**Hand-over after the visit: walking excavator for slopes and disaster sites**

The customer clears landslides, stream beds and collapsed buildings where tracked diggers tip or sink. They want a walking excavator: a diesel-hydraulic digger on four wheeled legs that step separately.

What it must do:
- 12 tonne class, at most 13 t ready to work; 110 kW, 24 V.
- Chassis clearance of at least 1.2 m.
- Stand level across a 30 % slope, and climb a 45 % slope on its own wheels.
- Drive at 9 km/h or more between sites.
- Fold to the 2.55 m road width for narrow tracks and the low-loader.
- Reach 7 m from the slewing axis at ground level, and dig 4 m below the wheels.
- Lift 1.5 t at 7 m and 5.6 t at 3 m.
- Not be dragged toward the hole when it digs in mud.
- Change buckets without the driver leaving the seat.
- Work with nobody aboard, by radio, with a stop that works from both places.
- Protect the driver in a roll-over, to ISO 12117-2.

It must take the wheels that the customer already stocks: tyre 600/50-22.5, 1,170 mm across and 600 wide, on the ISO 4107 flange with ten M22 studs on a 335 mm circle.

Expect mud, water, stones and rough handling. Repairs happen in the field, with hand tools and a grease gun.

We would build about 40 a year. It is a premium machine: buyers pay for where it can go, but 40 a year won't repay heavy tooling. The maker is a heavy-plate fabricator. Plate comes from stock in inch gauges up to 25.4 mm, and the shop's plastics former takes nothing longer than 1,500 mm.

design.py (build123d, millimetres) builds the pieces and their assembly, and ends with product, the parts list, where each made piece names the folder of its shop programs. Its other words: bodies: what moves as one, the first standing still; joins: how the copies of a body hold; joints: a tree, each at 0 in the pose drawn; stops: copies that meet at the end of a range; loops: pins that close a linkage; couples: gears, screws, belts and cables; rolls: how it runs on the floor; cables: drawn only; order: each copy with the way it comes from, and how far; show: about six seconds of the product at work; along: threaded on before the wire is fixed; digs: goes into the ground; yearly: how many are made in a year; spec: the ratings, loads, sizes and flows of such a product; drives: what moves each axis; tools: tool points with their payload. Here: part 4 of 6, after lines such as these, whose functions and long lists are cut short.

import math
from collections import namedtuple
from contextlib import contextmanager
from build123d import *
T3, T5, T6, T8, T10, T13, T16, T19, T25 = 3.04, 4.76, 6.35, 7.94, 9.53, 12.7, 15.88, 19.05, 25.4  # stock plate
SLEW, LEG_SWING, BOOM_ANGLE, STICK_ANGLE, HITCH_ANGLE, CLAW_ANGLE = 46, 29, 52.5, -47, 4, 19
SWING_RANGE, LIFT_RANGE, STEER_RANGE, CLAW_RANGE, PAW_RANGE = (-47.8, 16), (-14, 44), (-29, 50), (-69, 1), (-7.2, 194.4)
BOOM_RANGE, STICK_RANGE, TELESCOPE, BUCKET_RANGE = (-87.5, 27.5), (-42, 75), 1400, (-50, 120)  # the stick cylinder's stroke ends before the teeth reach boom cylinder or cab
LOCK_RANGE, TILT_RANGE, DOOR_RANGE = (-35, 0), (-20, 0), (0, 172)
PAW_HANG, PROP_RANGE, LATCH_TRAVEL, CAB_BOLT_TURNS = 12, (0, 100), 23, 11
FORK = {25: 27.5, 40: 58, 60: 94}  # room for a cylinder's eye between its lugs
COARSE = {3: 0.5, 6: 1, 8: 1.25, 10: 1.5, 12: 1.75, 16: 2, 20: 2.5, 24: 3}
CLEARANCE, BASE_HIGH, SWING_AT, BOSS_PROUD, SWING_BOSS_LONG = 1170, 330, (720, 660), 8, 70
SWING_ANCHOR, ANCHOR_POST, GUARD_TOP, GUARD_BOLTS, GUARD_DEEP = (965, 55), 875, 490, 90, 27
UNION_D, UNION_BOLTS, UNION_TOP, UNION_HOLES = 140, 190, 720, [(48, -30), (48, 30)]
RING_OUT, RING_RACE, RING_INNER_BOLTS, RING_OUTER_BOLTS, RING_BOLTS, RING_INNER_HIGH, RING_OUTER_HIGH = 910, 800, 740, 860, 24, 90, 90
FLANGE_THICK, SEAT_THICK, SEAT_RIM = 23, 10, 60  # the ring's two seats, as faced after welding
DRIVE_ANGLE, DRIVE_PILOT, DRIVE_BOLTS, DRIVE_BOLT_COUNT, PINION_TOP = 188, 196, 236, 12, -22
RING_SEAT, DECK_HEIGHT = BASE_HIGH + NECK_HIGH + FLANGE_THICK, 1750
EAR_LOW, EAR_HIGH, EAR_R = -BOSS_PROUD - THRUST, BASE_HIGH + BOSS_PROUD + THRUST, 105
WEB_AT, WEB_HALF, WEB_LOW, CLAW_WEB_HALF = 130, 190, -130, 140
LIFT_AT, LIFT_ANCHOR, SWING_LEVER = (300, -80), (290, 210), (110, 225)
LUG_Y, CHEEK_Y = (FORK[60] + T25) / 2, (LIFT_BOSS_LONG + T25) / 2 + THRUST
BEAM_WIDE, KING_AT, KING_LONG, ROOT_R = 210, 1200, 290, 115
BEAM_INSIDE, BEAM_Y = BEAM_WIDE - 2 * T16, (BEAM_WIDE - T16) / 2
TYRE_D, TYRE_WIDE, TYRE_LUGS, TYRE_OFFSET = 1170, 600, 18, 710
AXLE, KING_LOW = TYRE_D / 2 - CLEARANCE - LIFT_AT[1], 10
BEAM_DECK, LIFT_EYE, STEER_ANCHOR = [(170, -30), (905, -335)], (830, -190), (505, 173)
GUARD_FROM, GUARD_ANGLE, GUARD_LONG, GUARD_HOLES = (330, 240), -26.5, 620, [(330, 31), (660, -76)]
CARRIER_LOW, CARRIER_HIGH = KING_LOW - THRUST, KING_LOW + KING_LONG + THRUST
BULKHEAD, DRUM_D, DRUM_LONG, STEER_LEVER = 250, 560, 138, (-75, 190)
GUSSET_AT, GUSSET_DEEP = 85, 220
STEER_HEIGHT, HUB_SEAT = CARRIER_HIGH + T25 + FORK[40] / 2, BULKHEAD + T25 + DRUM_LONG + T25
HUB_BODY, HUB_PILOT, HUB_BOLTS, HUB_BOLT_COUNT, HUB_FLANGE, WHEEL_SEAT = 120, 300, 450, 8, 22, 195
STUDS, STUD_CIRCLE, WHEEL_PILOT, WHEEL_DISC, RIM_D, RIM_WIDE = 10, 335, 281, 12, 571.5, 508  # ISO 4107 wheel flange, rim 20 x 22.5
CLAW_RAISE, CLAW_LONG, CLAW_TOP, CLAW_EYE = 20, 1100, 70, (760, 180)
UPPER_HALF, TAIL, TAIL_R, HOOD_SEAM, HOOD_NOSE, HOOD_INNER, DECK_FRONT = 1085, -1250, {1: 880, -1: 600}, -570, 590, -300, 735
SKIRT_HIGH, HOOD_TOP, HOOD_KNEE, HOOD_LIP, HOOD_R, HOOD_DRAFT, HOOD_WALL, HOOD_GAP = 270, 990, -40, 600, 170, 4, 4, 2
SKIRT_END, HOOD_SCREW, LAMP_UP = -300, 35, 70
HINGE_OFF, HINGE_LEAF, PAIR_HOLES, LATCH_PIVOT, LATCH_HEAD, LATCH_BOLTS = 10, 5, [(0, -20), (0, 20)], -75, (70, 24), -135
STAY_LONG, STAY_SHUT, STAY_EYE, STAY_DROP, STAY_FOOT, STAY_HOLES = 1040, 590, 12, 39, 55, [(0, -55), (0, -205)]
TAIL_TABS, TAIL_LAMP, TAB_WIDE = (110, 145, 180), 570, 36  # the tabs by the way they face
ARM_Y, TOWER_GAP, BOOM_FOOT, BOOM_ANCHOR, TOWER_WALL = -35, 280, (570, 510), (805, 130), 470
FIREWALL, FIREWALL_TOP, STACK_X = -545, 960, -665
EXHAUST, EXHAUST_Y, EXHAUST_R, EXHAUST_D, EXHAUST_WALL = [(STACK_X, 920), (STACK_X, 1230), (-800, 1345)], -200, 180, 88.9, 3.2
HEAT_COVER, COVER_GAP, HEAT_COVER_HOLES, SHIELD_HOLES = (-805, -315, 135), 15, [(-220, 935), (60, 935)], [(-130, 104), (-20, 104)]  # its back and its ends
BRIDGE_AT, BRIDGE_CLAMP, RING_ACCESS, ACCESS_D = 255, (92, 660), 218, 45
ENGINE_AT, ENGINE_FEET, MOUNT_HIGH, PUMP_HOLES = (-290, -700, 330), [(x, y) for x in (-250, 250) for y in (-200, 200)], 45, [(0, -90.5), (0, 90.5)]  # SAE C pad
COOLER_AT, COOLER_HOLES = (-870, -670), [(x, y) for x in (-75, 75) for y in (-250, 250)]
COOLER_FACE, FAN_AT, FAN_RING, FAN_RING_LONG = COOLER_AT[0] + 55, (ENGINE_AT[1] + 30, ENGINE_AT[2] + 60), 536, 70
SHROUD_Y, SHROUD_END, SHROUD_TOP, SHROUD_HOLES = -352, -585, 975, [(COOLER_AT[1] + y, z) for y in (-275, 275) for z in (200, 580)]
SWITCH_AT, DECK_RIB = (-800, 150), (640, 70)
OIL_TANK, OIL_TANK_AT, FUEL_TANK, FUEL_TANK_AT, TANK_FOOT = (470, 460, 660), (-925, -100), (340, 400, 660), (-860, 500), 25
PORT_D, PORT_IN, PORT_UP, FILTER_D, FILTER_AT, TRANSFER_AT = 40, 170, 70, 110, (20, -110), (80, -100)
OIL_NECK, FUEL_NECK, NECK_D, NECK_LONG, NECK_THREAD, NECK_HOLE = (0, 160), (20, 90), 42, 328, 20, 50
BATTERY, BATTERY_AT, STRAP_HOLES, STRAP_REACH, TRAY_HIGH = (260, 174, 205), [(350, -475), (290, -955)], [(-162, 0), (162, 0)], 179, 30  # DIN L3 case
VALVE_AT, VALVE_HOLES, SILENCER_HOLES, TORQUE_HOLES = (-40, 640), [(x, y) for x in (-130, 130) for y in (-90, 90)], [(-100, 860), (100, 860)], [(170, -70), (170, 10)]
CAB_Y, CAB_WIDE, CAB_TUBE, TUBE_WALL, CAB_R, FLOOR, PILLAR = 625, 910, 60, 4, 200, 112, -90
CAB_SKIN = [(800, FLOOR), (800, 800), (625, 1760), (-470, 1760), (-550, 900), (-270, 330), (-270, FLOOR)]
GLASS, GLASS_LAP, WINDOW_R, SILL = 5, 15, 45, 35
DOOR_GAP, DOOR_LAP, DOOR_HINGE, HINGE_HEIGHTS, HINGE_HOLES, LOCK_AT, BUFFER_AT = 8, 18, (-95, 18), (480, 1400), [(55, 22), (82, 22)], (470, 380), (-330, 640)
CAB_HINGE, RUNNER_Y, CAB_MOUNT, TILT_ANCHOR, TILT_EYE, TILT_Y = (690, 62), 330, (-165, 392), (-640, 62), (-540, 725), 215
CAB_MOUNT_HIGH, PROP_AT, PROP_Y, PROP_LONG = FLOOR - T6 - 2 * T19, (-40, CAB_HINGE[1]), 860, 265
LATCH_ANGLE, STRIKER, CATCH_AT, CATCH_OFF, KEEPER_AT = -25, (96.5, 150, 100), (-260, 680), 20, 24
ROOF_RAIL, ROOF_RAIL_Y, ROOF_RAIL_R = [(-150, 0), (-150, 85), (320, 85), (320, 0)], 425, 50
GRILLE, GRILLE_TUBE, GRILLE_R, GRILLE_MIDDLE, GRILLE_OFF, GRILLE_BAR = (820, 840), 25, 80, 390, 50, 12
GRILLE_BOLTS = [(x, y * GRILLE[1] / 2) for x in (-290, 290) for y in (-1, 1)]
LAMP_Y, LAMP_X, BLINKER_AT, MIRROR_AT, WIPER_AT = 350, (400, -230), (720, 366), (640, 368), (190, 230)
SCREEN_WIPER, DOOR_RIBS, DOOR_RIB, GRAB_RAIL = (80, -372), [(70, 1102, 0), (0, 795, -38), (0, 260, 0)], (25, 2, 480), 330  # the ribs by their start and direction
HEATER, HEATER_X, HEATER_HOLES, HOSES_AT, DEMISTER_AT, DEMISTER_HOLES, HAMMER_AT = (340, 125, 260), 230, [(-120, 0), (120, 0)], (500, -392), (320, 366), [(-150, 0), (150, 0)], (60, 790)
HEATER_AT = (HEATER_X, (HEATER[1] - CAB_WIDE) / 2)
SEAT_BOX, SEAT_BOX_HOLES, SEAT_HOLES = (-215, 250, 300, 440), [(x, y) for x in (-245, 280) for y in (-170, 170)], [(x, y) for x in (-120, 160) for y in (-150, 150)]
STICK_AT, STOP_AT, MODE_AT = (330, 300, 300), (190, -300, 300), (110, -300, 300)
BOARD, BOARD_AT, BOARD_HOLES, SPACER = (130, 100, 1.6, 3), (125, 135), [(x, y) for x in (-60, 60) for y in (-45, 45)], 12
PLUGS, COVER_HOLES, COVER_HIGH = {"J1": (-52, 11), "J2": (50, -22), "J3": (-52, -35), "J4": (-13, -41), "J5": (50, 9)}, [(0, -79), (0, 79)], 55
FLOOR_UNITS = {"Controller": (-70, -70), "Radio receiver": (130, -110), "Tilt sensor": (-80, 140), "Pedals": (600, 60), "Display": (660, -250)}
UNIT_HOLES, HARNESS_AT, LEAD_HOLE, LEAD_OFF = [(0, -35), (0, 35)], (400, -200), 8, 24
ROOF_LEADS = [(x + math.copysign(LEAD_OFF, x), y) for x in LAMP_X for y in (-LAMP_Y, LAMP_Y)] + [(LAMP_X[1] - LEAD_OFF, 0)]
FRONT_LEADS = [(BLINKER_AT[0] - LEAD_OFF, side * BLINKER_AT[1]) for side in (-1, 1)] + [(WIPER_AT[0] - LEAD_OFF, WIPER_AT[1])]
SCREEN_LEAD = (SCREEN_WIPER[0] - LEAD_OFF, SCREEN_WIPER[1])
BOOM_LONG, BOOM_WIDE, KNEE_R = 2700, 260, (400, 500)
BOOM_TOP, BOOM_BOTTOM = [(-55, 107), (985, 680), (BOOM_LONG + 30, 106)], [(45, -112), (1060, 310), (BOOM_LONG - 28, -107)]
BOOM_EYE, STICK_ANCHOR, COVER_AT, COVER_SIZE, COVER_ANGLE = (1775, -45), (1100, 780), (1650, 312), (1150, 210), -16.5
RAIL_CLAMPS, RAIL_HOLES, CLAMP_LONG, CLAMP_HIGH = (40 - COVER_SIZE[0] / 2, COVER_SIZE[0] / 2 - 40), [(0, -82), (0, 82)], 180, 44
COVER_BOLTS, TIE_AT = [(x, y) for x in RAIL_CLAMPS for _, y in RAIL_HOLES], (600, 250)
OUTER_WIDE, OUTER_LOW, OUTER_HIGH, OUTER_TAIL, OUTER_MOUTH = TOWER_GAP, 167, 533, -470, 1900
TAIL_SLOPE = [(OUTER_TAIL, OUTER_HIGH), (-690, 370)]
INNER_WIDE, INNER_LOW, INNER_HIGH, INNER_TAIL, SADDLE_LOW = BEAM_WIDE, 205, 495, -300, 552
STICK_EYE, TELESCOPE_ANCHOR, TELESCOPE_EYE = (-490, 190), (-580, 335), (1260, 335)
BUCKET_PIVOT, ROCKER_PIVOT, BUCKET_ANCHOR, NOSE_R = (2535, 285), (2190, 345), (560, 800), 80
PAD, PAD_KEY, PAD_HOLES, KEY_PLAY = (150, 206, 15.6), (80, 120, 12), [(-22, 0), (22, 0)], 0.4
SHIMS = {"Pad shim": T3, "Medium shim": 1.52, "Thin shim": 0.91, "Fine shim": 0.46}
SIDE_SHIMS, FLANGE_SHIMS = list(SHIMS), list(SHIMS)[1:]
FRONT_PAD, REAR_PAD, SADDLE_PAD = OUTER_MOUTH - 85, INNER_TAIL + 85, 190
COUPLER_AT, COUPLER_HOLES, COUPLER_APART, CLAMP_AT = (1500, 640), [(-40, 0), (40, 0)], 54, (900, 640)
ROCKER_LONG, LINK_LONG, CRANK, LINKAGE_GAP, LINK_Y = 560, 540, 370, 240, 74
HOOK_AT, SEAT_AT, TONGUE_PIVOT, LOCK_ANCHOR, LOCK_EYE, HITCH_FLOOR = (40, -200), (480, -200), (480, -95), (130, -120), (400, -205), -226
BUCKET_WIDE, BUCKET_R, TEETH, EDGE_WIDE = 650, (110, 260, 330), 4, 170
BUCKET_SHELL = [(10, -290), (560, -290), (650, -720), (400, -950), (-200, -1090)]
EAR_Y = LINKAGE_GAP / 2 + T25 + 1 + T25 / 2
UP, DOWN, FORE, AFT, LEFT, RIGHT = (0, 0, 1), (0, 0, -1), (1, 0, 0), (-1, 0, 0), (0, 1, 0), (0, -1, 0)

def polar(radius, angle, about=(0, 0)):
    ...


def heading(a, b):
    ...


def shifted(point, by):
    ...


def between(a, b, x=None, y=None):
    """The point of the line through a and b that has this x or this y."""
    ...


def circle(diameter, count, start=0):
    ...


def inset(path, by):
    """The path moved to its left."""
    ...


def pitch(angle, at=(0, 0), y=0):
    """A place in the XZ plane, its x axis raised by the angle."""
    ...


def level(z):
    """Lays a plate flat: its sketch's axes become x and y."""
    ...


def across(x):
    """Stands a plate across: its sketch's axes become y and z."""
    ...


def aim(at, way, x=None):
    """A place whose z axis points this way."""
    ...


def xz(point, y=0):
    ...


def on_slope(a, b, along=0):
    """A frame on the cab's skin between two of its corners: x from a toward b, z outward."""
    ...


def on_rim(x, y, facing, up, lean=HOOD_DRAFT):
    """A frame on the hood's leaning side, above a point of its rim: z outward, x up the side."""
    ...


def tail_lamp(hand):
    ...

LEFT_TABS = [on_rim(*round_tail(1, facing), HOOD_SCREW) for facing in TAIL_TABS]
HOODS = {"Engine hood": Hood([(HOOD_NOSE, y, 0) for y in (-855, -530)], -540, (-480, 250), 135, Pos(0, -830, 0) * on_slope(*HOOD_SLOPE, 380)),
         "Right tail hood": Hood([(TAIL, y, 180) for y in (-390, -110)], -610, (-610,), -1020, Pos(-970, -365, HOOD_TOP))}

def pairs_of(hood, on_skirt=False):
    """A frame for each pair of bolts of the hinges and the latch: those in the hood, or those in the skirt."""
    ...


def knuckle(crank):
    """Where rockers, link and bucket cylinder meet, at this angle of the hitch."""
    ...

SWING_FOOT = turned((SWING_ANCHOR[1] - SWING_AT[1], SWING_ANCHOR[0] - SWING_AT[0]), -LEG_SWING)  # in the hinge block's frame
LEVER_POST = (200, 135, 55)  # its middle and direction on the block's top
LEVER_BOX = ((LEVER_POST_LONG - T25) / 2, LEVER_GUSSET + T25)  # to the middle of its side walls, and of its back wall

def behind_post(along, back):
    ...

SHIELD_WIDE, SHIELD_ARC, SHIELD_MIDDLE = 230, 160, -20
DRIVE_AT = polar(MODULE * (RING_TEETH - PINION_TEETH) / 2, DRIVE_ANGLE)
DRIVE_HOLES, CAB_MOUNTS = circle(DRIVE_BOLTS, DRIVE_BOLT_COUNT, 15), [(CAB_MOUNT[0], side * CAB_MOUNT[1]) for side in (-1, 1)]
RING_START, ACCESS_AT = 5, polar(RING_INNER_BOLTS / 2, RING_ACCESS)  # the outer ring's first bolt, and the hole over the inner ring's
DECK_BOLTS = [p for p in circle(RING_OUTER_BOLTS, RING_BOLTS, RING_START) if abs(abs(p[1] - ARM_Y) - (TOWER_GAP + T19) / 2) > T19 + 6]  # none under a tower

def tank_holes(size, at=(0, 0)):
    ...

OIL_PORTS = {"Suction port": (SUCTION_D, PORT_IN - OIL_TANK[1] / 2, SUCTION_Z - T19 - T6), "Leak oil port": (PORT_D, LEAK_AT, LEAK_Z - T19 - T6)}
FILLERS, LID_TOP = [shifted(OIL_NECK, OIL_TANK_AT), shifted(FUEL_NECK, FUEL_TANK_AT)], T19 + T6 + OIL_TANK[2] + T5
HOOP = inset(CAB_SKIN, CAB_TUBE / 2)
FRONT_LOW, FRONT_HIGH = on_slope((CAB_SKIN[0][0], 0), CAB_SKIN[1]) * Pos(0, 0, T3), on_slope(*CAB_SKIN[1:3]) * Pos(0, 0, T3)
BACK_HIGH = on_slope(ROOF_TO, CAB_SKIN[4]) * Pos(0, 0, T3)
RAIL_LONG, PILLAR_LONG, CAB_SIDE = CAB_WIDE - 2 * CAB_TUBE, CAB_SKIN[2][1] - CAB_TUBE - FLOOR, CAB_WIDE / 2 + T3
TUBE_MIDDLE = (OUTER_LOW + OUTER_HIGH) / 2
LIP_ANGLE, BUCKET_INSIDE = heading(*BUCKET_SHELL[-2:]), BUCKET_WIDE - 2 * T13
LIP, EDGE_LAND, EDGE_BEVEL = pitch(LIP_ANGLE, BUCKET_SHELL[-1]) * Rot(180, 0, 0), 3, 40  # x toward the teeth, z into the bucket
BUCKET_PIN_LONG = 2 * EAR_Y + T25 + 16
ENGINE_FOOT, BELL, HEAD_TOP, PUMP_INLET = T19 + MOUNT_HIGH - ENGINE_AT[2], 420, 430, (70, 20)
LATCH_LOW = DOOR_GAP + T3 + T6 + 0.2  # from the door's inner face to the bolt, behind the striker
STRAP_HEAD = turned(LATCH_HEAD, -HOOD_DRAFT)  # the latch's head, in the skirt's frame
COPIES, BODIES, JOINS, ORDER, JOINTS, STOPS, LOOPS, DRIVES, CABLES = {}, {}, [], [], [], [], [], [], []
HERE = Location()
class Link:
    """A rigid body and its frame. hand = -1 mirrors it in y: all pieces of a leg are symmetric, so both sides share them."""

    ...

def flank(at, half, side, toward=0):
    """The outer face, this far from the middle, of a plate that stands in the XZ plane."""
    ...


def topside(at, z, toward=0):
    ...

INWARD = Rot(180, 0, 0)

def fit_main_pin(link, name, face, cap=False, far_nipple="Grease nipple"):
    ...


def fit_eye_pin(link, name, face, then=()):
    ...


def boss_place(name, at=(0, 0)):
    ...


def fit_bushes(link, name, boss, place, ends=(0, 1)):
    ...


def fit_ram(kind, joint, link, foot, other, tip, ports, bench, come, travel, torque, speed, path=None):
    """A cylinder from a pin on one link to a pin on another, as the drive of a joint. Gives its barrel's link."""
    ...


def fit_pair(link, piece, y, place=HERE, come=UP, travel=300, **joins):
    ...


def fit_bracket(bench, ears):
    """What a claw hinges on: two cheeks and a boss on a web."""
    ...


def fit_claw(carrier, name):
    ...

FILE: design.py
def fit_leg(base, x, y):
    """The leg at this corner; those at +y carry the claws."""
    name = f"{'rear' if y > 0 else 'front'} {'left' if x > 0 else 'right'}"
    root = Link("base", base.place(Pos(x * SWING_AT[0], y * SWING_AT[1], 0) * Rot(0, 0, y * (90 - x * LEG_SWING))), -x * y)
    block = root.hinge(f"{name} swing", HERE, UP, SWING_RANGE)
    eye_z, outward = EAR_HIGH + T25 + FORK[40] / 2, (*polar(1, 60 - LEG_SWING), 0)
    with block.aside("hinge block", FORE, 400) as bench:
        web = bench.put("Block web", across(WEB_AT + T25 / 2))
        cheeks = [*fit_pair(bench, "Block lug", LUG_Y, come=FORE, weld=web), *fit_pair(bench, "Block cheek", CHEEK_Y, come=FORE, weld=web)]
        bench.put("Block foot", level(EAR_LOW - T25 / 2), AFT, weld=web)
        top = bench.put("Block top", level(EAR_HIGH + T25 / 2), weld=[web, *cheeks])
        posts = bench.put("Lever post", [topside(behind_post(0, back), eye_z, LEVER_POST[2]) for back in (0, LEVER_BOX[1])], weld=top)
        gussets = bench.put("Lever gusset", [topside(behind_post(side * LEVER_BOX[0], LEVER_BOX[1] / 2), eye_z, LEVER_POST[2] - 90) for side in (-1, 1)], weld=[top, *posts])
        bench.put("Lashing eye", Pos(270, -40, EAR_HIGH + T25), weld=top)
        bench.put("Lever cap", level(EAR_HIGH + 1.5 * T25 + FORK[40]), weld=[*posts, *gussets])
    fit_main_pin(block, "Swing pin", topside((0, 0), EAR_HIGH + T25, 200))
    rams = [fit_ram("Swing", block.body, root, (*SWING_FOOT, eye_z), block, (*SWING_LEVER, eye_z), outward, block, outward, 400, (32000, 58000), 10)]
    fit_eye_pin(root, "Eye pin 40", topside(SWING_FOOT, eye_z + FORK[40] / 2 + T25, -LEG_SWING))
    fit_eye_pin(block, "Eye pin 40", topside(SWING_LEVER, eye_z + FORK[40] / 2 + T25))

    beam = block.hinge(f"{name} lift", Pos(*xz(LIFT_AT)), RIGHT, LIFT_RANGE)
    king = Pos(KING_AT, 0, AXLE + KING_LOW)
    with beam.aside("beam", FORE, 450) as bench:
        sides = [bench.put("Beam side", Pos(0, -BEAM_Y, 0))]
        flanges = [bench.put(piece, come=LEFT, weld=sides) for piece in ("Beam deck", "Beam bottom", "Beam top")]
        sides.append(bench.put("Beam side", Pos(0, BEAM_Y, 0), LEFT, weld=flanges))
        lift_boss = bench.put("Lift boss", boss_place("Lift boss"), LEFT, 320, weld=sides)
        king_boss = bench.put("Kingpin boss", king, UP, 320, weld=flanges[1:])
        bench.put("Steering lug", [level(AXLE + STEER_HEIGHT + s * (FORK[40] + T25) / 2) for s in (-1, 1)], LEFT, weld=sides[1])
        fit_bushes(bench, "Lift boss", lift_boss, boss_place("Lift boss"))
        fit_bushes(bench, "Kingpin boss", king_boss, king)
        rams.append(fit_ram("Lift", beam.body, beam, xz(LIFT_EYE), block, xz(LIFT_ANCHOR), UP, bench, UP, 400, (85000, 115000), 10))
        fit_eye_pin(bench, "Cross pin", flank(LIFT_EYE, BEAM_WIDE / 2, -1, 180))
    fit_main_pin(block, "Lift pin", flank(LIFT_AT, CHEEK_Y + T25 / 2, 1, 150))
    fit_eye_pin(block, "Eye pin 60", flank(LIFT_ANCHOR, LUG_Y + T25 / 2, 1, 180))
    beam.put("Leg guard", pitch(GUARD_ANGLE, GUARD_FROM), xz(polar(1, 90 + GUARD_ANGLE)))
    for s in (-1, 1):
        for hole in GUARD_HOLES:
            beam.bolts(10, 16, [(0, 0)], flank(hole, BEAM_WIDE / 2 + T3, s))

    carrier = beam.hinge(f"{name} steer", Pos(KING_AT, 0, AXLE) * Rot(0, 0, -LEG_SWING), UP, STEER_RANGE, (0, 0, KING_LOW + KING_LONG / 2))
    rams.append(fit_ram("Steering", carrier.body, beam, (*STEER_ANCHOR, AXLE + STEER_HEIGHT), carrier, (*STEER_LEVER, STEER_HEIGHT), LEFT, beam, LEFT, 200, (16000, 30000), 15))
    fit_eye_pin(beam, "Eye pin 40", topside(STEER_ANCHOR, AXLE + STEER_HEIGHT + FORK[40] / 2 + T25, 180))
    with carrier.aside("carrier", (*polar(1, LEG_SWING), 0), 500) as bench:
        bulkhead = bench.put("Carrier bulkhead", Pos(0, BULKHEAD + T25 / 2, 0))
        ears = [bench.put(piece, level(z), RIGHT, weld=bulkhead) for piece, z in (("Carrier bottom", CARRIER_LOW - T25 / 2), ("Carrier top", CARRIER_HIGH + T25 / 2), ("Carrier lug", STEER_HEIGHT + (FORK[40] + T25) / 2))]
        bench.put("Carrier gusset", [Pos(0, 0, CARRIER_LOW - T25) * across(s * GUSSET_AT) for s in (-1, 1)], DOWN, weld=[ears[0], bulkhead])
        drum = bench.put("Carrier drum", aim((0, BULKHEAD + T25, 0), LEFT, DOWN), LEFT, weld=bulkhead)
        bench.put("Carrier rib", Pos(0, BULKHEAD + T25, DRUM_D / 2) * across(0), weld=[bulkhead, drum])
        bench.put("Carrier flange", Pos(0, HUB_SEAT - T25 / 2, 0), LEFT, weld=drum)
        if y < 0:
            bench.put("Carrier shield", aim((0, BULKHEAD - SHIELD_WIDE, 0), LEFT, xz(polar(1, SHIELD_MIDDLE))), RIGHT, 400, weld=bulkhead)
        else:
            fit_bracket(bench.on(Pos(0, 0, CLAW_RAISE)), ears[:2])
    fit_main_pin(carrier, "Kingpin", topside((0, 0), CARRIER_HIGH + T25, 20))
    fit_eye_pin(carrier, "Eye pin 40", topside(STEER_LEVER, STEER_HEIGHT + FORK[40] / 2 + T25))
    claw_ram = fit_claw(carrier, name) if y > 0 else None

    axle = carrier.on(aim((0, HUB_SEAT, 0), LEFT, FORE))
    wheel = axle.hinge(f"{name} wheel", HERE, (0, 0, -y), at=(0, 0, WHEEL_SEAT))
    drive = [axle.copy("Hub motor"), wheel.copy("Hub")]
    axle.step(drive, UP, 300)
    axle.bolts(20, 45, circle(HUB_BOLTS, HUB_BOLT_COUNT), Pos(0, 0, HUB_FLANGE), "Cap screw")
    middle = Pos(0, 0, TYRE_OFFSET - HUB_SEAT)
    wheel.step([wheel.copy("Rim", middle), wheel.copy("Tyre", middle * Rot(90, 0, 0) * Rot(0, 0, 90 + 90 * y))], UP, 600)
    wheel.put("Wheel nut", [Pos(*p, WHEEL_SEAT + WHEEL_DISC) for p in circle(STUD_CIRCLE, STUDS)], UP, 45)
    DRIVES.append({"joint": wheel.body, "by": drive, "rated": 9000, "peak": 13000, "speed": 275, "brake": True})
    lay_leg(base, x, y, block, beam, carrier, rams, claw_ram)


def stay_foot(hood):
    """The gas spring's lower eye; y runs as in its bracket's frame."""
    return Plane((hood.foot, hood.bracket.position.Y, STAY_FOOT), (Plane(hood.bracket).y_dir.Y, 0, 0), UP).location

def fit_upper(base):
    for angle in (0, 180):
        half = base.on(Rot(0, 0, angle))
        half.put("Swing guard", path=[(0, 0, 160), (400, 0, 0)])
        half.bolts(10, 20, [(ANCHOR_POST - T25 / 2, side * GUARD_BOLTS) for side in (-1, 1)], Pos(0, 0, GUARD_TOP))
    upper = base.hinge("slew", Pos(0, 0, DECK_HEIGHT - CLEARANCE) * Rot(0, 0, -90 - SLEW), UP, at=(0, 0, -RING_OUTER_HIGH / 2))
    base.step([base.copy("Union body", Pos(0, 0, BASE_HIGH)), upper.copy("Union spindle", Pos(0, 0, CLEARANCE + BASE_HIGH - DECK_HEIGHT))], UP, 400)
    base.bolts(12, 35, circle(UNION_BOLTS, 4, 45), Pos(0, 0, BASE_HIGH + 16), "Cap screw")
    base.step([base.copy("Slewing ring inner", Pos(0, 0, RING_SEAT)), upper.copy("Slewing ring outer", Pos(0, 0, -SEAT_THICK))], UP, 400)
    base.bolts(20, 110, circle(RING_INNER_BOLTS, RING_BOLTS), Pos(0, 0, RING_SEAT + RING_INNER_HIGH), "Cap screw")
    with upper.aside("frame", UP, 400) as bench:
        deck, arm = bench.put("Deck", level(T19 / 2)), bench.on(Pos(0, ARM_Y, 0))
        bench.put("Ring seat", level(-T13 / 2), DOWN, weld=deck)
        bench.put("Deck rib", across(DECK_RIB[0]), DOWN, weld=deck)
        towers = fit_pair(arm, "Tower", (TOWER_GAP + T19) / 2, weld=deck)
        wall = arm.put("Tower wall", across(TOWER_WALL + T19 / 2), FORE, 400, weld=[deck, *towers])
        fit_pair(arm, "Boom anchor", LUG_Y, come=FORE, travel=400, weld=[deck, wall])
        bench.put("Firewall", across(FIREWALL + T10 / 2), AFT, weld=[deck, *towers])
        arm.put("Hose bridge", across(BRIDGE_AT + T13 / 2), weld=towers)
        for y, at in ((CAB_Y - RUNNER_Y, CAB_HINGE), (CAB_Y + RUNNER_Y, CAB_HINGE), (TILT_Y, TILT_ANCHOR), (PROP_Y, PROP_AT)):
            fit_pair(bench, "Hinge lug", (FORK[25] + T19) / 2, Pos(*xz(at, y)), weld=deck)
        rear = bench.put("Rear skirt", travel=400, weld=deck)
        side = bench.put("Side skirt", travel=400, weld=[deck, rear])
        bench.put("Side cover", Pos(SKIRT_END, UPPER_HALF - T3 / 2, 0) * Rot(0, 0, 4) * Pos(-SKIRT_END, 0, 0), LEFT, weld=rear)
        bench.put("Skirt rail", Pos(0, -UPPER_HALF, 18) * Rot(90, 0, 0), RIGHT, weld=side)
        bench.put("Hood tab", [tab * level(-HOOD_WALL - T5 / 2 - TAB_WIDE**2 / (8 * TAIL_R[1])) for tab in LEFT_TABS], travel=100, weld=rear)
        bench.put("Stay lug", [stay_foot(hood) * Pos(0, (STAY_EYE + T10) / 2, 0) for hood in HOODS.values()], weld=deck)
    on_deck = upper.on(Pos(0, 0, T19))
    on_deck.bolts(20, 55, DECK_BOLTS, kind="Cap screw")
    on_deck.put("Deck plug", Pos(*ACCESS_AT), travel=30, press=deck)
    upper.put("Torque arm", travel=400)
    on_deck.bolts(12, 25, TORQUE_HOLES, Pos(0, 0, T6))
    upper.bolts(8, 20, UNION_HOLES, Pos(0, 0, CLEARANCE + UNION_TOP - DECK_HEIGHT + T6))

    drive = on_deck.on(Pos(*DRIVE_AT))
    shaft = drive.hinge("slew pinion", Rot(0, 0, DRIVE_ANGLE), UP)
    unit = [drive.copy("Slew drive"), shaft.copy("Slew pinion")]
    drive.step(unit, UP, 500)
    drive.bolts(16, 40, DRIVE_HOLES, Pos(0, 0, 22), "Cap screw")
    DRIVES.append({"joint": "slew", "by": unit, "rated": 40000, "peak": 48000, "speed": 60, "brake": True})

    valve = aim((FIREWALL + T10, *VALVE_AT), FORE)
    upper.put("Main valve bank", valve, path=[(200, 0, 0), (0, 0, 500)])
    upper.bolts(12, 25, VALVE_HOLES, valve * Pos(0, 0, 16))
    fit_tanks(upper)
    on_deck.put("Rubber mount", [Pos(*shifted(p, ENGINE_AT)) for p in ENGINE_FEET], travel=60)
    on_deck.put("Cab mount", [Pos(x, CAB_Y + y) for x, y in CAB_MOUNTS], travel=60)
    switch = aim((HOOD_NOSE - T10, *SWITCH_AT), AFT)
    upper.put("Battery switch", switch, path=[(-60, 0, 0), (0, 0, 300)])
    upper.bolts(8, 20, UNIT_HOLES, switch * Pos(0, 0, -T10) * INWARD)
    on_deck.put("Cooler", Pos(*COOLER_AT), travel=900)
    on_deck.bolts(12, 25, COOLER_HOLES, Pos(*COOLER_AT, 10))
    with upper.aside("shroud", path=[(3, 0, 0), (0, 0, 1100)]) as bench:
        bench.put("Fan ring", aim((COOLER_FACE + T3, *FAN_AT), FORE), FORE, 50, weld=bench.put("Fan shroud"))
    upper.bolts(8, 16, SHROUD_HOLES, aim((COOLER_FACE + T3, 0, 0), FORE), then=[(100, 0, 0), (0, 0, 1100)])
    engine = upper.on(Pos(*ENGINE_AT))
    with engine.aside("power unit", path=[(0, 0, 3), (30, 0, 0), (0, 0, 1000)]) as bench:
        bench.put("Engine")
        bench.put("Pumps", Pos(BELL, 0, 0), FORE, 60)
        bench.bolts(16, 45, [p[::-1] for p in PUMP_HOLES], aim((BELL + 20, 0, 0), FORE))
    engine.bolts(12, 30, ENGINE_FEET, Pos(0, 0, ENGINE_FOOT + 16))
    upper.put("Silencer", travel=500)
    upper.bolts(10, 25, [shifted(p, (ARM_Y, 0)) for p in SILENCER_HOLES], aim((FIREWALL + T10, 0, 0), FORE))
    with upper.aside("stack", UP, 300) as bench:
        bench.put("Exhaust pipe", Pos(0, EXHAUST_Y, 0), UP, 100, weld=bench.put("Silencer cover"))
    upper.bolts(8, 16, HEAT_COVER_HOLES, aim((FIREWALL + T10 + T5, 0, 0), FORE))
    engine.put("Turbo shield")
    engine.bolts(8, 16, SHIELD_HOLES, Pos(0, 0, HEAD_TOP + T3))
    on_deck.put("Battery tray", [Pos(*at) for at in BATTERY_AT], travel=500)
    for piece in ("Battery", "Battery strap"):
        on_deck.put(piece, [Pos(*at, T3) for at in BATTERY_AT], travel=500)
    on_deck.bolts(8, 20, [shifted(p, at) for p in STRAP_HOLES for at in BATTERY_AT], Pos(0, 0, 2 * T3))
    return upper


def fit_tanks(upper):
    low_port = lambda size: (PORT_D, PORT_IN - size[1] / 2, PORT_UP)
    for kind, size, at, neck, front, outlets, inlet, inlet_at in (("Oil", OIL_TANK, OIL_TANK_AT, OIL_NECK, "Oil tank front", OIL_PORTS, "Return filter", FILTER_AT),
                                                                  ("Fuel", FUEL_TANK, FUEL_TANK_AT, FUEL_NECK, "Fuel tank wall", {"Fuel port": low_port(FUEL_TANK)}, "Transfer pump", TRANSFER_AT)):
        tank = upper.on(Pos(*at, T19))
        with tank.aside("tank", UP, 1000) as bench:
            floor = bench.put(f"{kind} tank floor", level(T6 / 2))
            first = bench.put(front, Pos(0, 0, T6), weld=floor)
            second = bench.put(f"{kind} tank wall", Pos(0, 0, T6) * Rot(0, 0, 180), travel=700, weld=[floor, first])
            lid = bench.put(f"{kind} tank lid", level(T6 + size[2] + T5 / 2), weld=[first, second])
            for ports, wall, turn in ((outlets, first, 0), ({"Drain plug": low_port(size)}, second, 180)):
                for piece, (_, y, z) in ports.items():
                    bench.on(Rot(0, 0, turn)).put(piece, aim((size[0] / 2, y, T6 + z), FORE), FORE, 40, weld=wall)
            for piece, spot in (("Filler neck", neck), (inlet, inlet_at)):
                bench.put(piece, Pos(*spot, T6 + size[2] + T5), travel=340, weld=lid)
        tank.bolts(12, 25, tank_holes(size), Pos(0, 0, T6))


def fit_tail_lamp(bench, hand):
    lamp = bench.on(tail_lamp(hand))
    lamp.put("Tail lamp", travel=50)
    lamp.bolts(8, 16, [(0, 0)], Pos(0, 0, -HOOD_WALL - 0.04) * INWARD)


def fit_gas_spring(upper, lid, hood, lift, way_out):
    """From its lug on the deck to its bracket, which the hood is then bolted to. Gives its tube and rod."""
    foot, top = stay_foot(hood), hood.bracket * Pos(0, 0, -STAY_DROP)
    reach, screw = top.position - foot.position, aim((0, STAY_EYE / 2, 0), RIGHT)
    rod = upper.hinge(f"{lid.body} spring", pitch(heading((0, 0), (reach.X, reach.Z)), (hood.foot, STAY_FOOT), foot.position.Y), LEFT, (-60, 60))
    tube = rod.on(Pos(reach.length, 0, 0), f"{lid.body} spring tube")
    JOINTS.append({"name": f"{lid.body} spring stroke", "type": "slide", "on": rod.body, "moves": tube.body, "at": rod.point((STAY_LONG / 2, 0, 0)), "axis": rod.way(FORE),
                   "range": [round(end - reach.length, 3) for end in (STAY_SHUT, STAY_LONG)]})
    LOOPS.append({"between": [tube.body, lid.body], "at": upper.point(top.position), "axis": upper.way(LEFT)})
    with lid.aside("gas spring", path=lift) as bench:
        bench.put("Stay bracket", hood.bracket)
        pair = [tube.copy("Gas spring tube"), rod.copy("Gas spring rod")]
        bench.step(pair, DOWN, 60)
        bench.on(top * screw).put("Stay screw", travel=30)
    upper.put("Stay screw", foot * screw, path=way_out)
    return pair


def fit_opening_hood(upper, piece, lift, way_out):
    """It swings up on two hinges until its gas spring is at full length; a draw latch holds it down on its pads."""
    hood, name = HOODS[piece], piece.lower()
    (x, y, facing), eye = hood.hinges[0], (hood.bracket * Pos(0, 0, -STAY_DROP)).position
    pivot, foot, top = polar(HINGE_OFF, facing, (x, SKIRT_HIGH)), (hood.foot, STAY_FOOT), (eye.X, eye.Z)
    a, b = math.dist(pivot, foot), math.dist(pivot, top)
    opened = lambda length: math.degrees(math.acos((a * a + b * b - length * length) / (2 * a * b)))
    wide = math.floor(100 * (opened(STAY_LONG) - opened(math.dist(foot, top)))) / 100
    lid = upper.hinge(name, HERE, RIGHT if facing else LEFT, (0, wide), xz(pivot, y), after={f"{name} latch": 180})
    joint, skirt = JOINTS[-1], "Rear skirt-1" if facing else "Side skirt-1"
    joint["holds_by"] = fit_gas_spring(upper, lid, hood, lift, way_out)
    pads = upper.put("Hood pad", [Pos(at, 4.5 - UPPER_HALF, SKIRT_HIGH) for at in hood.pads], travel=20, glue=skirt)
    with lid.aside("hood", path=lift) as bench:
        shell = bench.put(piece)
        for frame in pairs_of(hood):
            bench.on(frame).put("Hood plate", level(-HOOD_WALL - T5 / 2), DOWN, 20)
        for at in hood.hinges:
            bench.on(on_rim(*at, 0)).step([upper.copy("Hood hinge", on_rim(*at, 0, 0)), lid.copy("Hood hinge leaf", on_rim(*at, 0))], UP, 40)
        bench.on(on_rim(hood.latch, -UPPER_HALF, -90, 0)).put("Hood keeper", travel=40)
        for frame, thick in zip(pairs_of(hood), (HINGE_LEAF, HINGE_LEAF, 4)):
            bench.bolts(8, 16, PAIR_HOLES, frame * Pos(0, 0, thick))
        if facing:
            fit_tail_lamp(bench, -1)
    lid.bolts(8, 12, STAY_HOLES, hood.bracket)
    latch = upper.on(on_rim(hood.latch, -UPPER_HALF, -90, 0, 0))
    strap = latch.hinge(f"{name} latch", HERE, RIGHT, (0, 180), (LATCH_PIVOT, 0, STRAP_HEAD[1]), holds_by="hand")
    unit = [latch.copy("Hood latch"), strap.copy("Hood latch strap")]
    latch.step(unit, path=[(4, 0, 0), (0, 0, 60)])
    for frame, thick in zip(pairs_of(hood, True), (HINGE_LEAF, HINGE_LEAF, 4)):
        upper.bolts(8, 16, PAIR_HOLES, frame * Pos(0, 0, thick))
    STOPS.extend([{"joint": name, "at": 0, "between": [shell, pads[0]]}, {"joint": name, "at": wide, "between": joint["holds_by"]},
                  {"joint": strap.body, "at": 0, "between": [unit[1], f"Hood keeper-{len(COPIES['Hood keeper'])}"]}, {"joint": strap.body, "at": 180, "between": unit[::-1]}])
    return lid


def fit_hoods(upper):
    """Gives the link of each tail half."""
    fit_opening_hood(upper, "Engine hood", [(0, 0, 60), (50, 0, 0), (0, 0, 900)], [(0, 30, 0), (-35, 0, 40), (0, -140, 0), (0, 0, 900)])
    right = fit_opening_hood(upper, "Right tail hood", [(0, 0, 200), (-100, 0, 0), (0, 0, 800)], [(0, -30, 0), (0, 0, 1000)])
    with upper.aside("tail hood", UP, 900) as bench:
        bench.put("Left tail hood")
        fit_tail_lamp(bench, 1)
    for tab in LEFT_TABS:
        upper.bolts(8, 12, [(0, 0)], tab)
    upper.put("Tank cap", [Pos(*at, LID_TOP + NECK_LONG) for at in FILLERS], travel=40)
    return {-1: right, 1: upper}


CAB_MIDDLE, BY_DOOR = (300, 0, 1200), (0, 1000, 0)


def fit_fitting(link, piece, place):
    """A lamp, mirror or the like, held by one bolt from inside the cab's skin."""
    link.on(place).put(piece, travel=120)
    link.bolts(8, 16, [(0, 0)], place * Pos(0, 0, -T3) * INWARD, then=[Vector(CAB_MIDDLE) - (place * Pos(0, 0, -T3 - 21)).position, BY_DOOR])


def fit_indoors(link, piece, place, points):
    """A fitting inside the cab's skin, held by bolts from outside."""
    seat = place * Pos(0, 0, -T3) * INWARD
    link.on(seat).put(piece, path=link.way_out(seat, 30, [Vector(CAB_MIDDLE) - (seat * Pos(0, 0, 30)).position, BY_DOOR]))
    link.bolts(8, 16, points, place)


def fit_cab(upper):
    unbolted = {f"{side} cab bolt": 360 * CAB_BOLT_TURNS for side in ("right", "left")}
    cab = upper.hinge("cab tilt", Pos(0, CAB_Y, 0), RIGHT, TILT_RANGE, xz(CAB_HINGE), after=unbolted)
    half, stand = FORK[25] / 2 + T19, upper.on(Pos(0, PROP_Y, 0))
    prop = stand.hinge("cab prop", Pos(*xz(PROP_AT)), RIGHT, PROP_RANGE, holds_by="hand", after={**unbolted, "cab tilt": TILT_RANGE[0]})
    strut = prop.put("Cab prop")
    STOPS.extend({"joint": "cab prop", "at": end, "between": [strut, "Deck-1"]} for end in PROP_RANGE)
    fit_eye_pin(stand, "Eye pin 25", flank(PROP_AT, half, 1, 180))
    hoop_y, rake = (CAB_WIDE - CAB_TUBE) / 2, heading(*CAB_SKIN[4:6])
    latch_face = flank(LOCK_AT, CAB_SIDE + DOOR_GAP, 1, LATCH_ANGLE) * INWARD
    with cab.aside("cab", UP, 1000) as bench:
        floor = bench.put("Cab floor", level(FLOOR - T6 / 2))
        for at, turn, runner in zip(CAB_MOUNTS, (180, 0), fit_pair(bench, "Cab runner", RUNNER_Y, come=DOWN, weld=floor)):
            bench.put("Cab foot", topside(at, 0, turn) * level(FLOOR - T6 - T19 / 2), DOWN, weld=[floor, runner])
        hoops = fit_pair(bench, "Cab hoop", hoop_y, weld=floor)
        for side, hoop in zip((-1, 1), hoops):
            bench.put("Cab pillar", Pos(PILLAR, side * hoop_y, FLOOR), (0, side, 0), weld=[floor, hoop])
        for at, angle in (((300, HOOP[2][1]), 0), ((PILLAR, HOOP[2][1]), 0), (between(*HOOP[4:6], y=770), rake)):
            bench.put("Cab rail", aim(xz(at, -RAIL_LONG / 2), LEFT, xz(polar(1, angle))), xz(polar(1, angle + 90 if angle == 0 else angle - 90)), weld=hoops)
        front, roof, back = (bench.put(piece, come=come, weld=hoops) for piece, come in (("Cab front", FORE), ("Cab roof", UP), ("Cab back", AFT)))
        right = bench.put("Cab right wall", Pos(0, T3 / 2 - CAB_SIDE, 0), RIGHT, weld=[hoops[0], floor])
        left = bench.put("Cab left wall", Pos(0, CAB_SIDE - T3 / 2, 0), LEFT, weld=[hoops[1], floor])
        bench.put("Door striker", latch_face * level(DOOR_GAP + T3 + T6 / 2), path=[(0, -30, 0), (-200, 0, 300), BY_DOOR], weld=left)
        fit_pair(bench, "Roof rail", ROOF_RAIL_Y, Pos(0, 0, CAB_SKIN[2][1] + T3), weld=roof)
        bench.put("Roof rail", flank(polar(GRAB_RAIL, heading(*CAB_SKIN[1:3]), inset(CAB_SKIN[1:3], 20)[0]), CAB_SIDE, 1, heading(*CAB_SKIN[1:3])), LEFT, weld=left)
        fit_pair(bench, "Tilt lug", (FORK[25] + T19) / 2, Pos(0, TILT_Y - CAB_Y, 0), AFT, weld=back)
        grille = bench.on(FRONT_HIGH * Pos(GRILLE_MIDDLE, 0, 0))
        grille.put("Guard post", [Pos(*p) for p in GRILLE_BOLTS], travel=60, weld=front)

        for piece, place, skin in (("Windscreen", FRONT_HIGH, front), ("Foot window", FRONT_LOW, front), ("Rear window", BACK_HIGH, back)):
            bench.on(place).put(piece, travel=100, glue=skin)
        roof_top = CAB_SKIN[2][1] + T3
        for skin, leads in ((Pos(0, 0, roof_top), ROOF_LEADS), (FRONT_LOW, FRONT_LEADS), (FRONT_HIGH, [SCREEN_LEAD])):
            bench.on(skin).put("Lead grommet", [Pos(*at) for at in leads], travel=20)
        for side in (-1, 1):
            for x, facing in zip(LAMP_X, (0, 180)):
                fit_fitting(bench, "Work lamp", topside((x, side * LAMP_Y), roof_top, facing))
            fit_fitting(bench, "Indicator", FRONT_LOW * topside((BLINKER_AT[0], side * BLINKER_AT[1]), 0, side * 90))
        fit_fitting(bench, "Antenna", topside((LAMP_X[1], 0), roof_top))
        fit_fitting(bench, "Mirror", FRONT_HIGH * topside((MIRROR_AT[0], -MIRROR_AT[1]), 0, -90))
        fit_fitting(bench, "Wiper", FRONT_LOW * topside(WIPER_AT, 0, -5))
        fit_fitting(bench, "Screen wiper", FRONT_HIGH * topside(SCREEN_WIPER, 0, 16))
        fit_indoors(bench, "Demister", FRONT_HIGH * Pos(*DEMISTER_AT), DEMISTER_HOLES)
        fit_indoors(bench, "Escape hammer", flank(HAMMER_AT, CAB_SIDE, -1), [(0, 0)])  # the rear window is the second way out
        fit_fitting(bench, "Door buffer", flank(BUFFER_AT, CAB_SIDE, 1))
        catch = bench.on(flank(CATCH_AT, CAB_SIDE, 1, -90))
        catch.step([catch.copy("Door catch"), catch.slide("door catch", AFT, LATCH_TRAVEL, (0, 0, CATCH_OFF), holds_by="hand").copy("Door catch bolt")], UP, 80)
        bench.bolts(8, 16, UNIT_HOLES, flank(CATCH_AT, CAB_SIDE - T3, 1, -90) * INWARD, then=[(0, -120, 0), (560, 0, 0), BY_DOOR])

        inside = bench.on(Pos(0, 0, FLOOR))
        through_door = lambda at: [(0, 0, 120), (max(250, at[0] - 200) - at[0], 0, 0), (0, 900 - at[1], 0)]
        inside.put("Board spacer", [Pos(*shifted(p, BOARD_AT)) for p in BOARD_HOLES], path=through_door(BOARD_AT))
        inside.put("Relay board", Pos(*BOARD_AT, SPACER), path=through_door(BOARD_AT))
        inside.bolts(3, 6, BOARD_HOLES, Pos(*BOARD_AT, SPACER + BOARD[2]), "Cap screw")
        inside.put("Relay cover", Pos(*BOARD_AT), path=through_door(BOARD_AT))
        inside.bolts(8, 12, COVER_HOLES, Pos(*BOARD_AT, 6), then=through_door(BOARD_AT))  # from the cab, so that a fuse is changed without tilting it
        for at in (HARNESS_AT, HOSES_AT):
            inside.put("Grommet", Pos(*at), path=through_door(at))
        inside.put("Cab heater", Pos(*HEATER_AT), path=through_door(HEATER_AT))
        inside.bolts(8, 20, HEATER_HOLES, Pos(*HEATER_AT, -T6) * INWARD)

        def on_floor(*pieces):
            for piece in pieces:
                inside.put(piece, Pos(*FLOOR_UNITS[piece]), path=through_door(FLOOR_UNITS[piece]))
                inside.bolts(8, 20, [(x, -y) for x, y in (shifted(p, FLOOR_UNITS[piece]) for p in UNIT_HOLES)], Pos(0, 0, -T6) * INWARD)

        on_floor("Controller", "Radio receiver", "Tilt sensor")
        with inside.aside("seat box", path=[(0, 0, 200), (220, 0, 0), (0, 900, 0)]) as jig:
            seat_box = jig.put("Seat box")
            for side in (-1, 1):
                jig.put("Seat brace", Pos(0, side * (SEAT_BOX[3] / 2 - 2 * T5), 0), (0, side, 0), weld=seat_box)
        inside.bolts(10, 12, SEAT_BOX_HOLES, Pos(0, 0, T5), then=[(0, 0, 400), (230, 0, 0), BY_DOOR])
        seat = inside.on(Pos(0, 0, SEAT_BOX[2]))
        seat.put("Seat", path=[(0, 0, 190), (275, 0, 0), (0, 1000, 0)])
        for pair in (SEAT_HOLES[:2], SEAT_HOLES[2:]):
            seat.bolts(10, 20, pair, Pos(0, 0, -T5) * INWARD, then=[(100 - pair[0][0], 0, 0), BY_DOOR])
        seat.put("Joystick", [Pos(STICK_AT[0], side * STICK_AT[1], STICK_AT[2]) for side in (-1, 1)], path=[(0, 0, 30), BY_DOOR])
        seat.put("Stop button", Pos(*STOP_AT), path=[(0, 0, 30), BY_DOOR])
        seat.put("Mode switch", Pos(*MODE_AT), path=[(0, 0, 30), (100, 60, 0), BY_DOOR])
        on_floor("Display", "Pedals")
        door = bench.hinge("door", HERE, UP, DOOR_RANGE, (DOOR_HINGE[0], CAB_SIDE + DOOR_HINGE[1], HINGE_HEIGHTS[0]),
                           holds_by=["Door latch bolt-1", "Door striker-1"], after={"door latch": LATCH_TRAVEL, "door catch": LATCH_TRAVEL})
        for z in HINGE_HEIGHTS:
            knuckle_at = Pos(DOOR_HINGE[0], CAB_SIDE + DOOR_HINGE[1], z)
            hinge = [bench.copy("Door hinge", knuckle_at), door.copy("Door hinge leaf", knuckle_at)]
            bench.step(hinge, LEFT, 60)
            JOINS.append([hinge[0], left, "weld"])

        bench.put("Right window", Pos(0, -CAB_SIDE - GLASS / 2, 0), RIGHT, glue=right)
        for side, wall in ((-1, right), (1, left)):
            bench.put("Quarter window", Pos(0, side * (CAB_SIDE + GLASS / 2), 0), (0, side, 0), glue=wall)
        with grille.aside("guard", UP, 200) as jig:
            frame, top = jig.put("Guard frame", level(GRILLE_OFF + GRILLE_TUBE / 2)), GRILLE_OFF + GRILLE_TUBE
            bars = jig.put("Guard bar", [aim((x, -GRILLE[1] / 2 - 10, top + GRILLE_BAR / 2), LEFT) for x in (-240, -80, 80, 240)], weld=frame)
            jig.put("Guard upright", [aim(((GRILLE_TUBE - GRILLE[0]) / 2, y, top - GRILLE_BAR / 2), FORE) for y in (-250, -85, 85, 250)], DOWN, weld=[frame])
        grille.bolts(8, 40, GRILLE_BOLTS, Pos(0, 0, top))
        bench.put("Door seal", Pos(0, CAB_SIDE + DOOR_GAP / 2, 0), LEFT, glue=left)
    for side in (-1, 1):
        fit_eye_pin(upper.on(Pos(0, CAB_Y + side * RUNNER_Y, 0)), "Eye pin 25", flank(CAB_HINGE, half, 1, 180), [(78, 0, 0), (0, 0, -100)])
    ram = fit_ram("Tilt", cab.body, upper, xz(TILT_ANCHOR, TILT_Y), cab, xz(TILT_EYE, TILT_Y - CAB_Y), AFT, upper, AFT, 150, (15000, 25000), 3)
    fit_eye_pin(upper.on(Pos(0, TILT_Y, 0)), "Eye pin 25", flank(TILT_ANCHOR, half, 1, 180))
    fit_eye_pin(cab.on(Pos(0, TILT_Y - CAB_Y, 0)), "Eye pin 25", flank(TILT_EYE, half, 1, 30), [(-80, 0, 0), (0, 0, 1200)])
    for name, at in zip(unbolted, CAB_MOUNTS):
        lock = upper.hinge(name, Pos(at[0], CAB_Y + at[1], FLOOR), UP, (0, unbolted[name]), type="screw", pitch=COARSE[20], comes_out=True)
        lock.put("Bolt M20x50", path=[(0, 0, 70), (0, -math.copysign(80, at[1]), 0), (560, 0, 0), (0, 0, 180), (0, 1400, 0)])
    fit_door(door.beside(upper), latch_face)
    return cab, ram


def fit_door(door, latch_face):
    skin = CAB_SIDE + DOOR_GAP + T6
    with door.aside("door", path=[(0, 0, 50), (0, 200, 0)]) as jig:
        leaf = jig.put("Door", Pos(0, skin - T6 / 2, 0))
        jig.put("Door keeper", Pos(0, CAB_SIDE, 0) * level(CATCH_AT[1] - KEEPER_AT - T6 / 2), LEFT, weld=leaf)
        jig.put("Door rib", [aim((x, skin - T6 - DOOR_RIB[0] / 2, z), xz(polar(1, way)), LEFT) for x, z, way in DOOR_RIBS], RIGHT, weld=leaf)
        for piece in ("Upper door window", "Lower door window"):
            jig.put(piece, Pos(0, skin + GLASS / 2, 0), LEFT, glue=leaf)
        jig.put("Door lock", flank(LOCK_AT, skin, 1, LATCH_ANGLE), LEFT)
        latch = jig.on(latch_face)
        latch.step([latch.copy("Door latch"), latch.slide("door latch", AFT, LATCH_TRAVEL, (60, 0, LATCH_LOW + 8), holds_by="hand").copy("Door latch bolt")], UP, 60)
        latch.bolts(8, 25, UNIT_HOLES, Pos(0, 0, 6))
    for joint, piece in (("door latch", "Door latch"), ("door catch", "Door catch")):
        STOPS.extend({"joint": joint, "at": end, "between": [f"{piece} bolt-1", f"{piece}-1"]} for end in (0, LATCH_TRAVEL))
    STOPS.extend({"joint": "door", "at": end, "between": [leaf, stop]} for end, stop in zip(DOOR_RANGE, ("Door seal-1", "Door buffer-1")))
    door.bolts(8, 16, [(x, -z - dz) for z in HINGE_HEIGHTS for x, dz in HINGE_HOLES], flank((DOOR_HINGE[0], 0), skin, 1))


def fit_boom(upper):
    tower = upper.on(Pos(0, ARM_Y, 0))
    boom = tower.hinge("boom", pitch(BOOM_ANGLE, BOOM_FOOT), RIGHT, BOOM_RANGE)
    ends, side_y = [boss_place("Boom boss", (x, 0)) for x in (0, BOOM_LONG)], (BOOM_WIDE - T13) / 2
    with boom.aside("boom", FORE, 500) as bench:
        sides = [bench.put("Boom side", Pos(0, -side_y, 0))]
        top, bottom = (bench.put(piece, come=LEFT, weld=sides) for piece in ("Boom top", "Boom bottom"))
        sides.append(bench.put("Boom side", Pos(0, side_y, 0), LEFT, weld=[top, bottom]))
        bosses = bench.put("Boom boss", ends, LEFT, 300, weld=sides)
        fit_pair(bench, "Boom lug", LUG_Y, come=DOWN, weld=bottom)
        fit_pair(bench, "Stick anchor", BEAM_Y, weld=top)
        for side, wall in zip((-1, 1), sides):
            bench.put("Boom eye", flank(TIE_AT, BOOM_WIDE / 2, side, heading(*BOOM_BOTTOM[:2])), (0, side, 0), weld=wall)
        for boss_copy, place in zip(bosses, ends):
            fit_bushes(bench, "Boom boss", boss_copy, place)
        for side in (-1, 1):
            wall = bench.on(flank(COVER_AT, BOOM_WIDE / 2, side, COVER_ANGLE + 90 + 90 * side))
            wall.put("Rail clamp", [Pos(x, 0, 0) for x in RAIL_CLAMPS], travel=60)
            wall.put("Hose cover", travel=60)
            wall.bolts(8, 60, COVER_BOLTS, Pos(0, 0, CLAMP_HIGH + T3))
    for side in (-1, 1):
        clamp = tower.on(aim((BRIDGE_AT, side * BRIDGE_CLAMP[0], BRIDGE_CLAMP[1]), AFT, (0, 0, side)))
        clamp.put("Rail clamp", travel=60)
        clamp.bolts(8, 55, RAIL_HOLES, Pos(0, 0, CLAMP_HIGH))
    fit_main_pin(tower, "Boom pin", flank(BOOM_FOOT, TOWER_GAP / 2 + T19, -1, 200), far_nipple="Angle nipple")  # beside the cab, it is greased from the front
    ram = fit_ram("Boom", "boom", tower, xz(BOOM_ANCHOR), boom, xz(BOOM_EYE), FORE, tower, FORE, 500, (190000, 235000), 25)
    fit_eye_pin(tower, "Eye pin 60", flank(BOOM_ANCHOR, LUG_Y + T25 / 2, -1, 180))
    fit_eye_pin(boom, "Eye pin 60", flank(BOOM_EYE, LUG_Y + T25 / 2, -1))
    return boom, ram


def pad_faces(x, wide, low, high):
    """The four faces of a tube at x, with z outward."""
    return [flank((x, TUBE_MIDDLE), wide / 2, side) for side in (-1, 1)] + [Pos(x, 0, high), Pos(x, 0, low) * INWARD]


def fit_pad(link, face, shims, come, travel, **more):
    """A slide pad on its shims, round its key; the z axis of face points to the tube that it slides on."""
    with link.aside("pad", come, travel, **more) as bench:
        stack = bench.on(face)
        for name in shims:
            stack.put(name, level(SHIMS[name] / 2), travel=20)
            stack = stack.on(Pos(0, 0, SHIMS[name]))
        stack.put("Pad key", level(T10 / 2), travel=20)
        stack.put("Slide pad", travel=20)


def fit_stick(boom):
    stick = boom.hinge("stick", pitch(STICK_ANGLE - BOOM_ANGLE, (BOOM_LONG, 0)), RIGHT, STICK_RANGE)
    inner, cheek_face = stick.slide("telescope", FORE, TELESCOPE, (FRONT_PAD, 0, TUBE_MIDDLE)), OUTER_WIDE / 2 + T19
    mouth = pad_faces(FRONT_PAD, OUTER_WIDE, OUTER_LOW, OUTER_HIGH)
    with stick.aside("stick", UP, 500) as bench:
        sides = [bench.put("Outer side", Pos(0, (T13 - OUTER_WIDE) / 2, 0))]
        flanges = [bench.put(piece, level(z), LEFT, weld=sides) for piece, z in (("Outer top", OUTER_HIGH - T19 / 2), ("Outer bottom", OUTER_LOW + T19 / 2))]
        sides.append(bench.put("Outer side", Pos(0, (OUTER_WIDE - T13) / 2, 0), LEFT, weld=flanges))
        bench.put("Outer end", on_slope(*TAIL_SLOPE) * level(-T6 / 2), AFT, weld=sides)
        for side, wall in zip((-1, 1), sides):
            bench.put("Stick cheek", Pos(0, side * (cheek_face - T19 / 2), 0), (0, side, 0), weld=wall)
        collar = [bench.on(face).put("Collar plate", level(T13 / 2), weld=[flange, *sides]) for face, flange in zip(mouth[2:], flanges)]
        for face, wall in zip(mouth[:2], sides):
            bench.on(face).put("Collar side", level(T13 / 2), weld=[wall, *collar])
        with inner.beside(bench).aside("inner tube", FORE, 2700) as jig:
            bottom = jig.put("Inner bottom", level(INNER_LOW + T10 / 2))
            fit_pair(jig, "Telescope lug", LUG_Y, weld=bottom)
            walls = [jig.put("Inner side", Pos(0, (T13 - INNER_WIDE) / 2, 0), RIGHT, weld=bottom)]
            flanges = [jig.put(piece, place, LEFT, weld=walls) for piece, place in (("Inner top", HERE), ("Saddle floor", level(SADDLE_LOW + T16 / 2)), ("Saddle cover", HERE))]
            walls.append(jig.put("Inner side", Pos(0, (INNER_WIDE - T13) / 2, 0), LEFT, weld=[bottom, *flanges]))
            for side, wall in zip((-1, 1), walls):
                jig.put("Saddle cheek", Pos(0, side * (INNER_WIDE + T13) / 2, 0), (0, side, 0), weld=wall)
            places = [boss_place("Linkage boss", at) for at in (BUCKET_PIVOT, ROCKER_PIVOT)]
            for boss_copy, place in zip(jig.put("Linkage boss", places, LEFT, 260, weld=walls), places):
                fit_bushes(jig, "Linkage boss", boss_copy, place)
            for face, (shims, wall, length) in zip(pad_faces(REAR_PAD, INNER_WIDE, INNER_LOW, INNER_HIGH), [(SIDE_SHIMS, T13, 30)] * 2 + [(FLANGE_SHIMS, T10, 25)] * 2):
                fit_pad(jig, face, shims, AFT, 300)
                jig.bolts(12, length, PAD_HOLES, face * Pos(0, 0, -wall) * INWARD, then=[(-300, 0, 0)])
            rams = [fit_ram("Telescope", "telescope", stick, xz(TELESCOPE_ANCHOR), inner, xz(TELESCOPE_EYE), UP, jig, AFT, 1700, (120000, 150000), 350)]
            fit_eye_pin(jig, "Eye pin 60", flank(TELESCOPE_EYE, LUG_Y + T25 / 2, -1))
        drawn_out = {copy: [400 * v for v in stick.way(FORE)] for body in (inner.body, "telescope barrel", "telescope rod") for copy in BODIES[body]}  # while the mouth's pads go in
        for face, (shims, wall, proud, length) in zip(mouth, [(SIDE_SHIMS, T13, T13, 40)] * 2 + [(FLANGE_SHIMS, T19, 0, 30)] * 2):
            fit_pad(bench, face * Pos(0, 0, -wall) * INWARD, shims, FORE, 200, aside=drawn_out)
            bench.bolts(12, length, PAD_HOLES, face * Pos(0, 0, proud), clear=40)
        saddle = inner.beside(bench)  # its own pad props it on the outer tube against the bucket cylinder's push
        fit_pad(saddle, Pos(SADDLE_PAD, 0, SADDLE_LOW) * INWARD, FLANGE_SHIMS, LEFT, 300)
        saddle.bolts(12, 30, PAD_HOLES, Pos(SADDLE_PAD, 0, SADDLE_LOW + T16), then=[(400, 0, 0), (0, 0, 400)])
        fit_main_pin(bench, "Tail pin", flank(TELESCOPE_ANCHOR, cheek_face, -1, 40))
    fit_main_pin(stick, "Boom pin", flank((0, 0), cheek_face, -1, 150))
    rams.append(fit_ram("Stick", "stick", boom, xz(STICK_ANCHOR), stick, xz(STICK_EYE), UP, boom, xz(polar(1, 120)), 400, (150000, 205000), 35))
    fit_eye_pin(boom, "Cross pin", flank(STICK_ANCHOR, BEAM_WIDE / 2, -1, 180))
    fit_main_pin(stick, "Boom pin", flank(STICK_EYE, cheek_face, -1, 30))
    for side in (-1, 1):
        inner.put("Coupler block", flank(COUPLER_AT, INNER_WIDE / 2 + T13, side), (0, side, 0))
        inner.bolts(10, 25, COUPLER_HOLES, flank(COUPLER_AT, INNER_WIDE / 2 + T13 + 16, side))
        inner.put("Hose clamp", flank(CLAMP_AT, INNER_WIDE / 2, side), (0, side, 0))
        inner.bolts(8, 50, [(0, 0)], flank(CLAMP_AT, INNER_WIDE / 2 + 40, side))
    return stick, inner, rams

def fit_bucket(inner):
    hitch = inner.hinge("bucket", pitch(HITCH_ANGLE, BUCKET_PIVOT), RIGHT, BUCKET_RANGE)
    tongue = hitch.hinge("hitch lock", HERE, RIGHT, LOCK_RANGE, xz(TONGUE_PIVOT))
    outside, lug_y = LINKAGE_GAP / 2 + T25, (FORK[25] + T19) / 2
    with hitch.aside("tool", xz(polar(1, -30)), 400) as bench:
        floor = bench.put("Hitch floor", Pos(190, 0, 0) * level(HITCH_FLOOR - T19 / 2))
        fit_pair(bench, "Lock lug", lug_y, weld=floor)
        sides = [bench.put("Hitch side", Pos(0, side * (outside - T25 / 2), 0), (0, side, 0), weld=floor) for side in (-1, 1)]
        bench.put("Hitch floor", pitch(90, (590 - T19 / 2, -152)) * level(0), FORE, weld=sides)
        with bench.aside("bucket", AFT, 500, turn={"at": hitch.point(xz(HOOK_AT)), "axis": hitch.axis(LEFT), "angle": 15}) as jig:
            shell = jig.put("Bucket shell")
            beam = jig.put("Bucket beam", aim((BUCKET_SHELL[0][0] + 50, -BUCKET_INSIDE / 2, BUCKET_SHELL[0][1] - T8 - 50), LEFT), AFT, weld=shell)
            edge = jig.on(LIP).put("Cutting edge", come=FORE, weld=shell)
            for side in (-1, 1):
                jig.put("Bucket side", Pos(0, side * (BUCKET_WIDE - T13) / 2, 0), (0, side, 0), weld=[shell, edge, beam])
            jig.put("Wear strip", [Pos(0, y, 0) for y in (-210, 0, 210)], xz(polar(1, -45)), weld=shell)
            jig.on(LIP).put("Tooth", [Pos(0, (k - (TEETH - 1) / 2) * 178, 0) for k in range(TEETH)], FORE, weld=edge)
            ears = fit_pair(jig, "Bucket ear", EAR_Y, weld=shell)
            jig.put("Bucket pin", [aim(xz(at, -BUCKET_PIN_LONG / 2), LEFT) for at in (HOOK_AT, SEAT_AT)], LEFT, 400, weld=ears)
        with tongue.beside(bench).aside("lock", path=[(-35, 0, 0), (-30, 0, 8), (0, 0, 400)]) as jig:
            place = boss_place("Linkage boss", TONGUE_PIVOT)
            hub = jig.put("Linkage boss", place)
            for side in (-1, 1):
                jig.put("Hitch tongue", Pos(0, side * lug_y, 0), (0, side, 0), weld=hub)
            fit_bushes(jig, "Linkage boss", hub, place)
        rams = [fit_ram("Lock", "hitch lock", hitch, xz(LOCK_ANCHOR), tongue, xz(LOCK_EYE), UP, bench, UP, 300, (3000, 6000), 40, [xz(polar(40, 80)), xz(polar(300, 115))])]
        fit_eye_pin(tongue.beside(bench), "Eye pin 25", flank(LOCK_EYE, lug_y + T19 / 2, -1, -50))
        fit_main_pin(bench, "Linkage pin", flank(TONGUE_PIVOT, outside, -1, -10))
        fit_eye_pin(bench, "Eye pin 25", flank(LOCK_ANCHOR, lug_y + T19 / 2, -1, -90))
    fit_main_pin(hitch, "Linkage pin", flank((0, 0), outside, -1, -15))

    top, crank = knuckle(HITCH_ANGLE), polar(CRANK, HITCH_ANGLE, BUCKET_PIVOT)
    rocker = inner.hinge("rocker", pitch(heading(ROCKER_PIVOT, top), ROCKER_PIVOT), RIGHT, (-30, 95))
    link = hitch.hinge("link", pitch(heading(crank, top) - HITCH_ANGLE, (CRANK, 0)), RIGHT, (-120, 60))
    LOOPS.append({"between": ["link", "rocker"], "at": inner.point(xz(top)), "axis": inner.way(LEFT)})
    with link.aside("link", FORE, 300) as bench:
        web = bench.put("Link web", Pos(LINK_LONG / 2, 0, 0) * level(0))
        plates = [bench.put("Link plate", Pos(0, side * LINK_Y, 0), (0, side, 0), weld=web) for side in (-1, 1)]
        bench.put("Lifting eye", Pos(LINK_LONG / 2, 0, -T16 / 2) * INWARD, DOWN, weld=web)
        foot_boss = bench.put("Linkage boss", boss_place("Linkage boss"), LEFT, 260, weld=plates)
        places = [aim((LINK_LONG, side * FORK[60] / 2, 0), (0, side, 0)) for side in (-1, 1)]
        bosses = [bench.on(place).put("Link boss", travel=100, weld=wall) for place, wall in zip(places, plates)]
        fit_bushes(bench, "Linkage boss", foot_boss, boss_place("Linkage boss"))
        for boss_copy, place in zip(bosses, places):
            fit_bushes(bench, "Link boss", boss_copy, place, [1])
    fit_main_pin(hitch, "Linkage pin", flank((CRANK, 0), outside, -1, 195))
    rams.append(fit_ram("Bucket", "bucket", inner, xz(BUCKET_ANCHOR), rocker, (ROCKER_LONG, 0, 0), UP, inner, UP, 400, (65000, 90000), 60))
    fit_eye_pin(inner, "Cross pin", flank(BUCKET_ANCHOR, INNER_WIDE / 2, -1, -90))
    for side in (-1, 1):
        rocker.put("Rocker", Pos(0, side * (outside - T25 / 2), 0), (0, side, 0))
    for x, toward in ((0, 0), (ROCKER_LONG, 180)):
        fit_main_pin(rocker, "Linkage pin", flank((x, 0), outside, -1, toward), cap=True)
    return hitch, rams
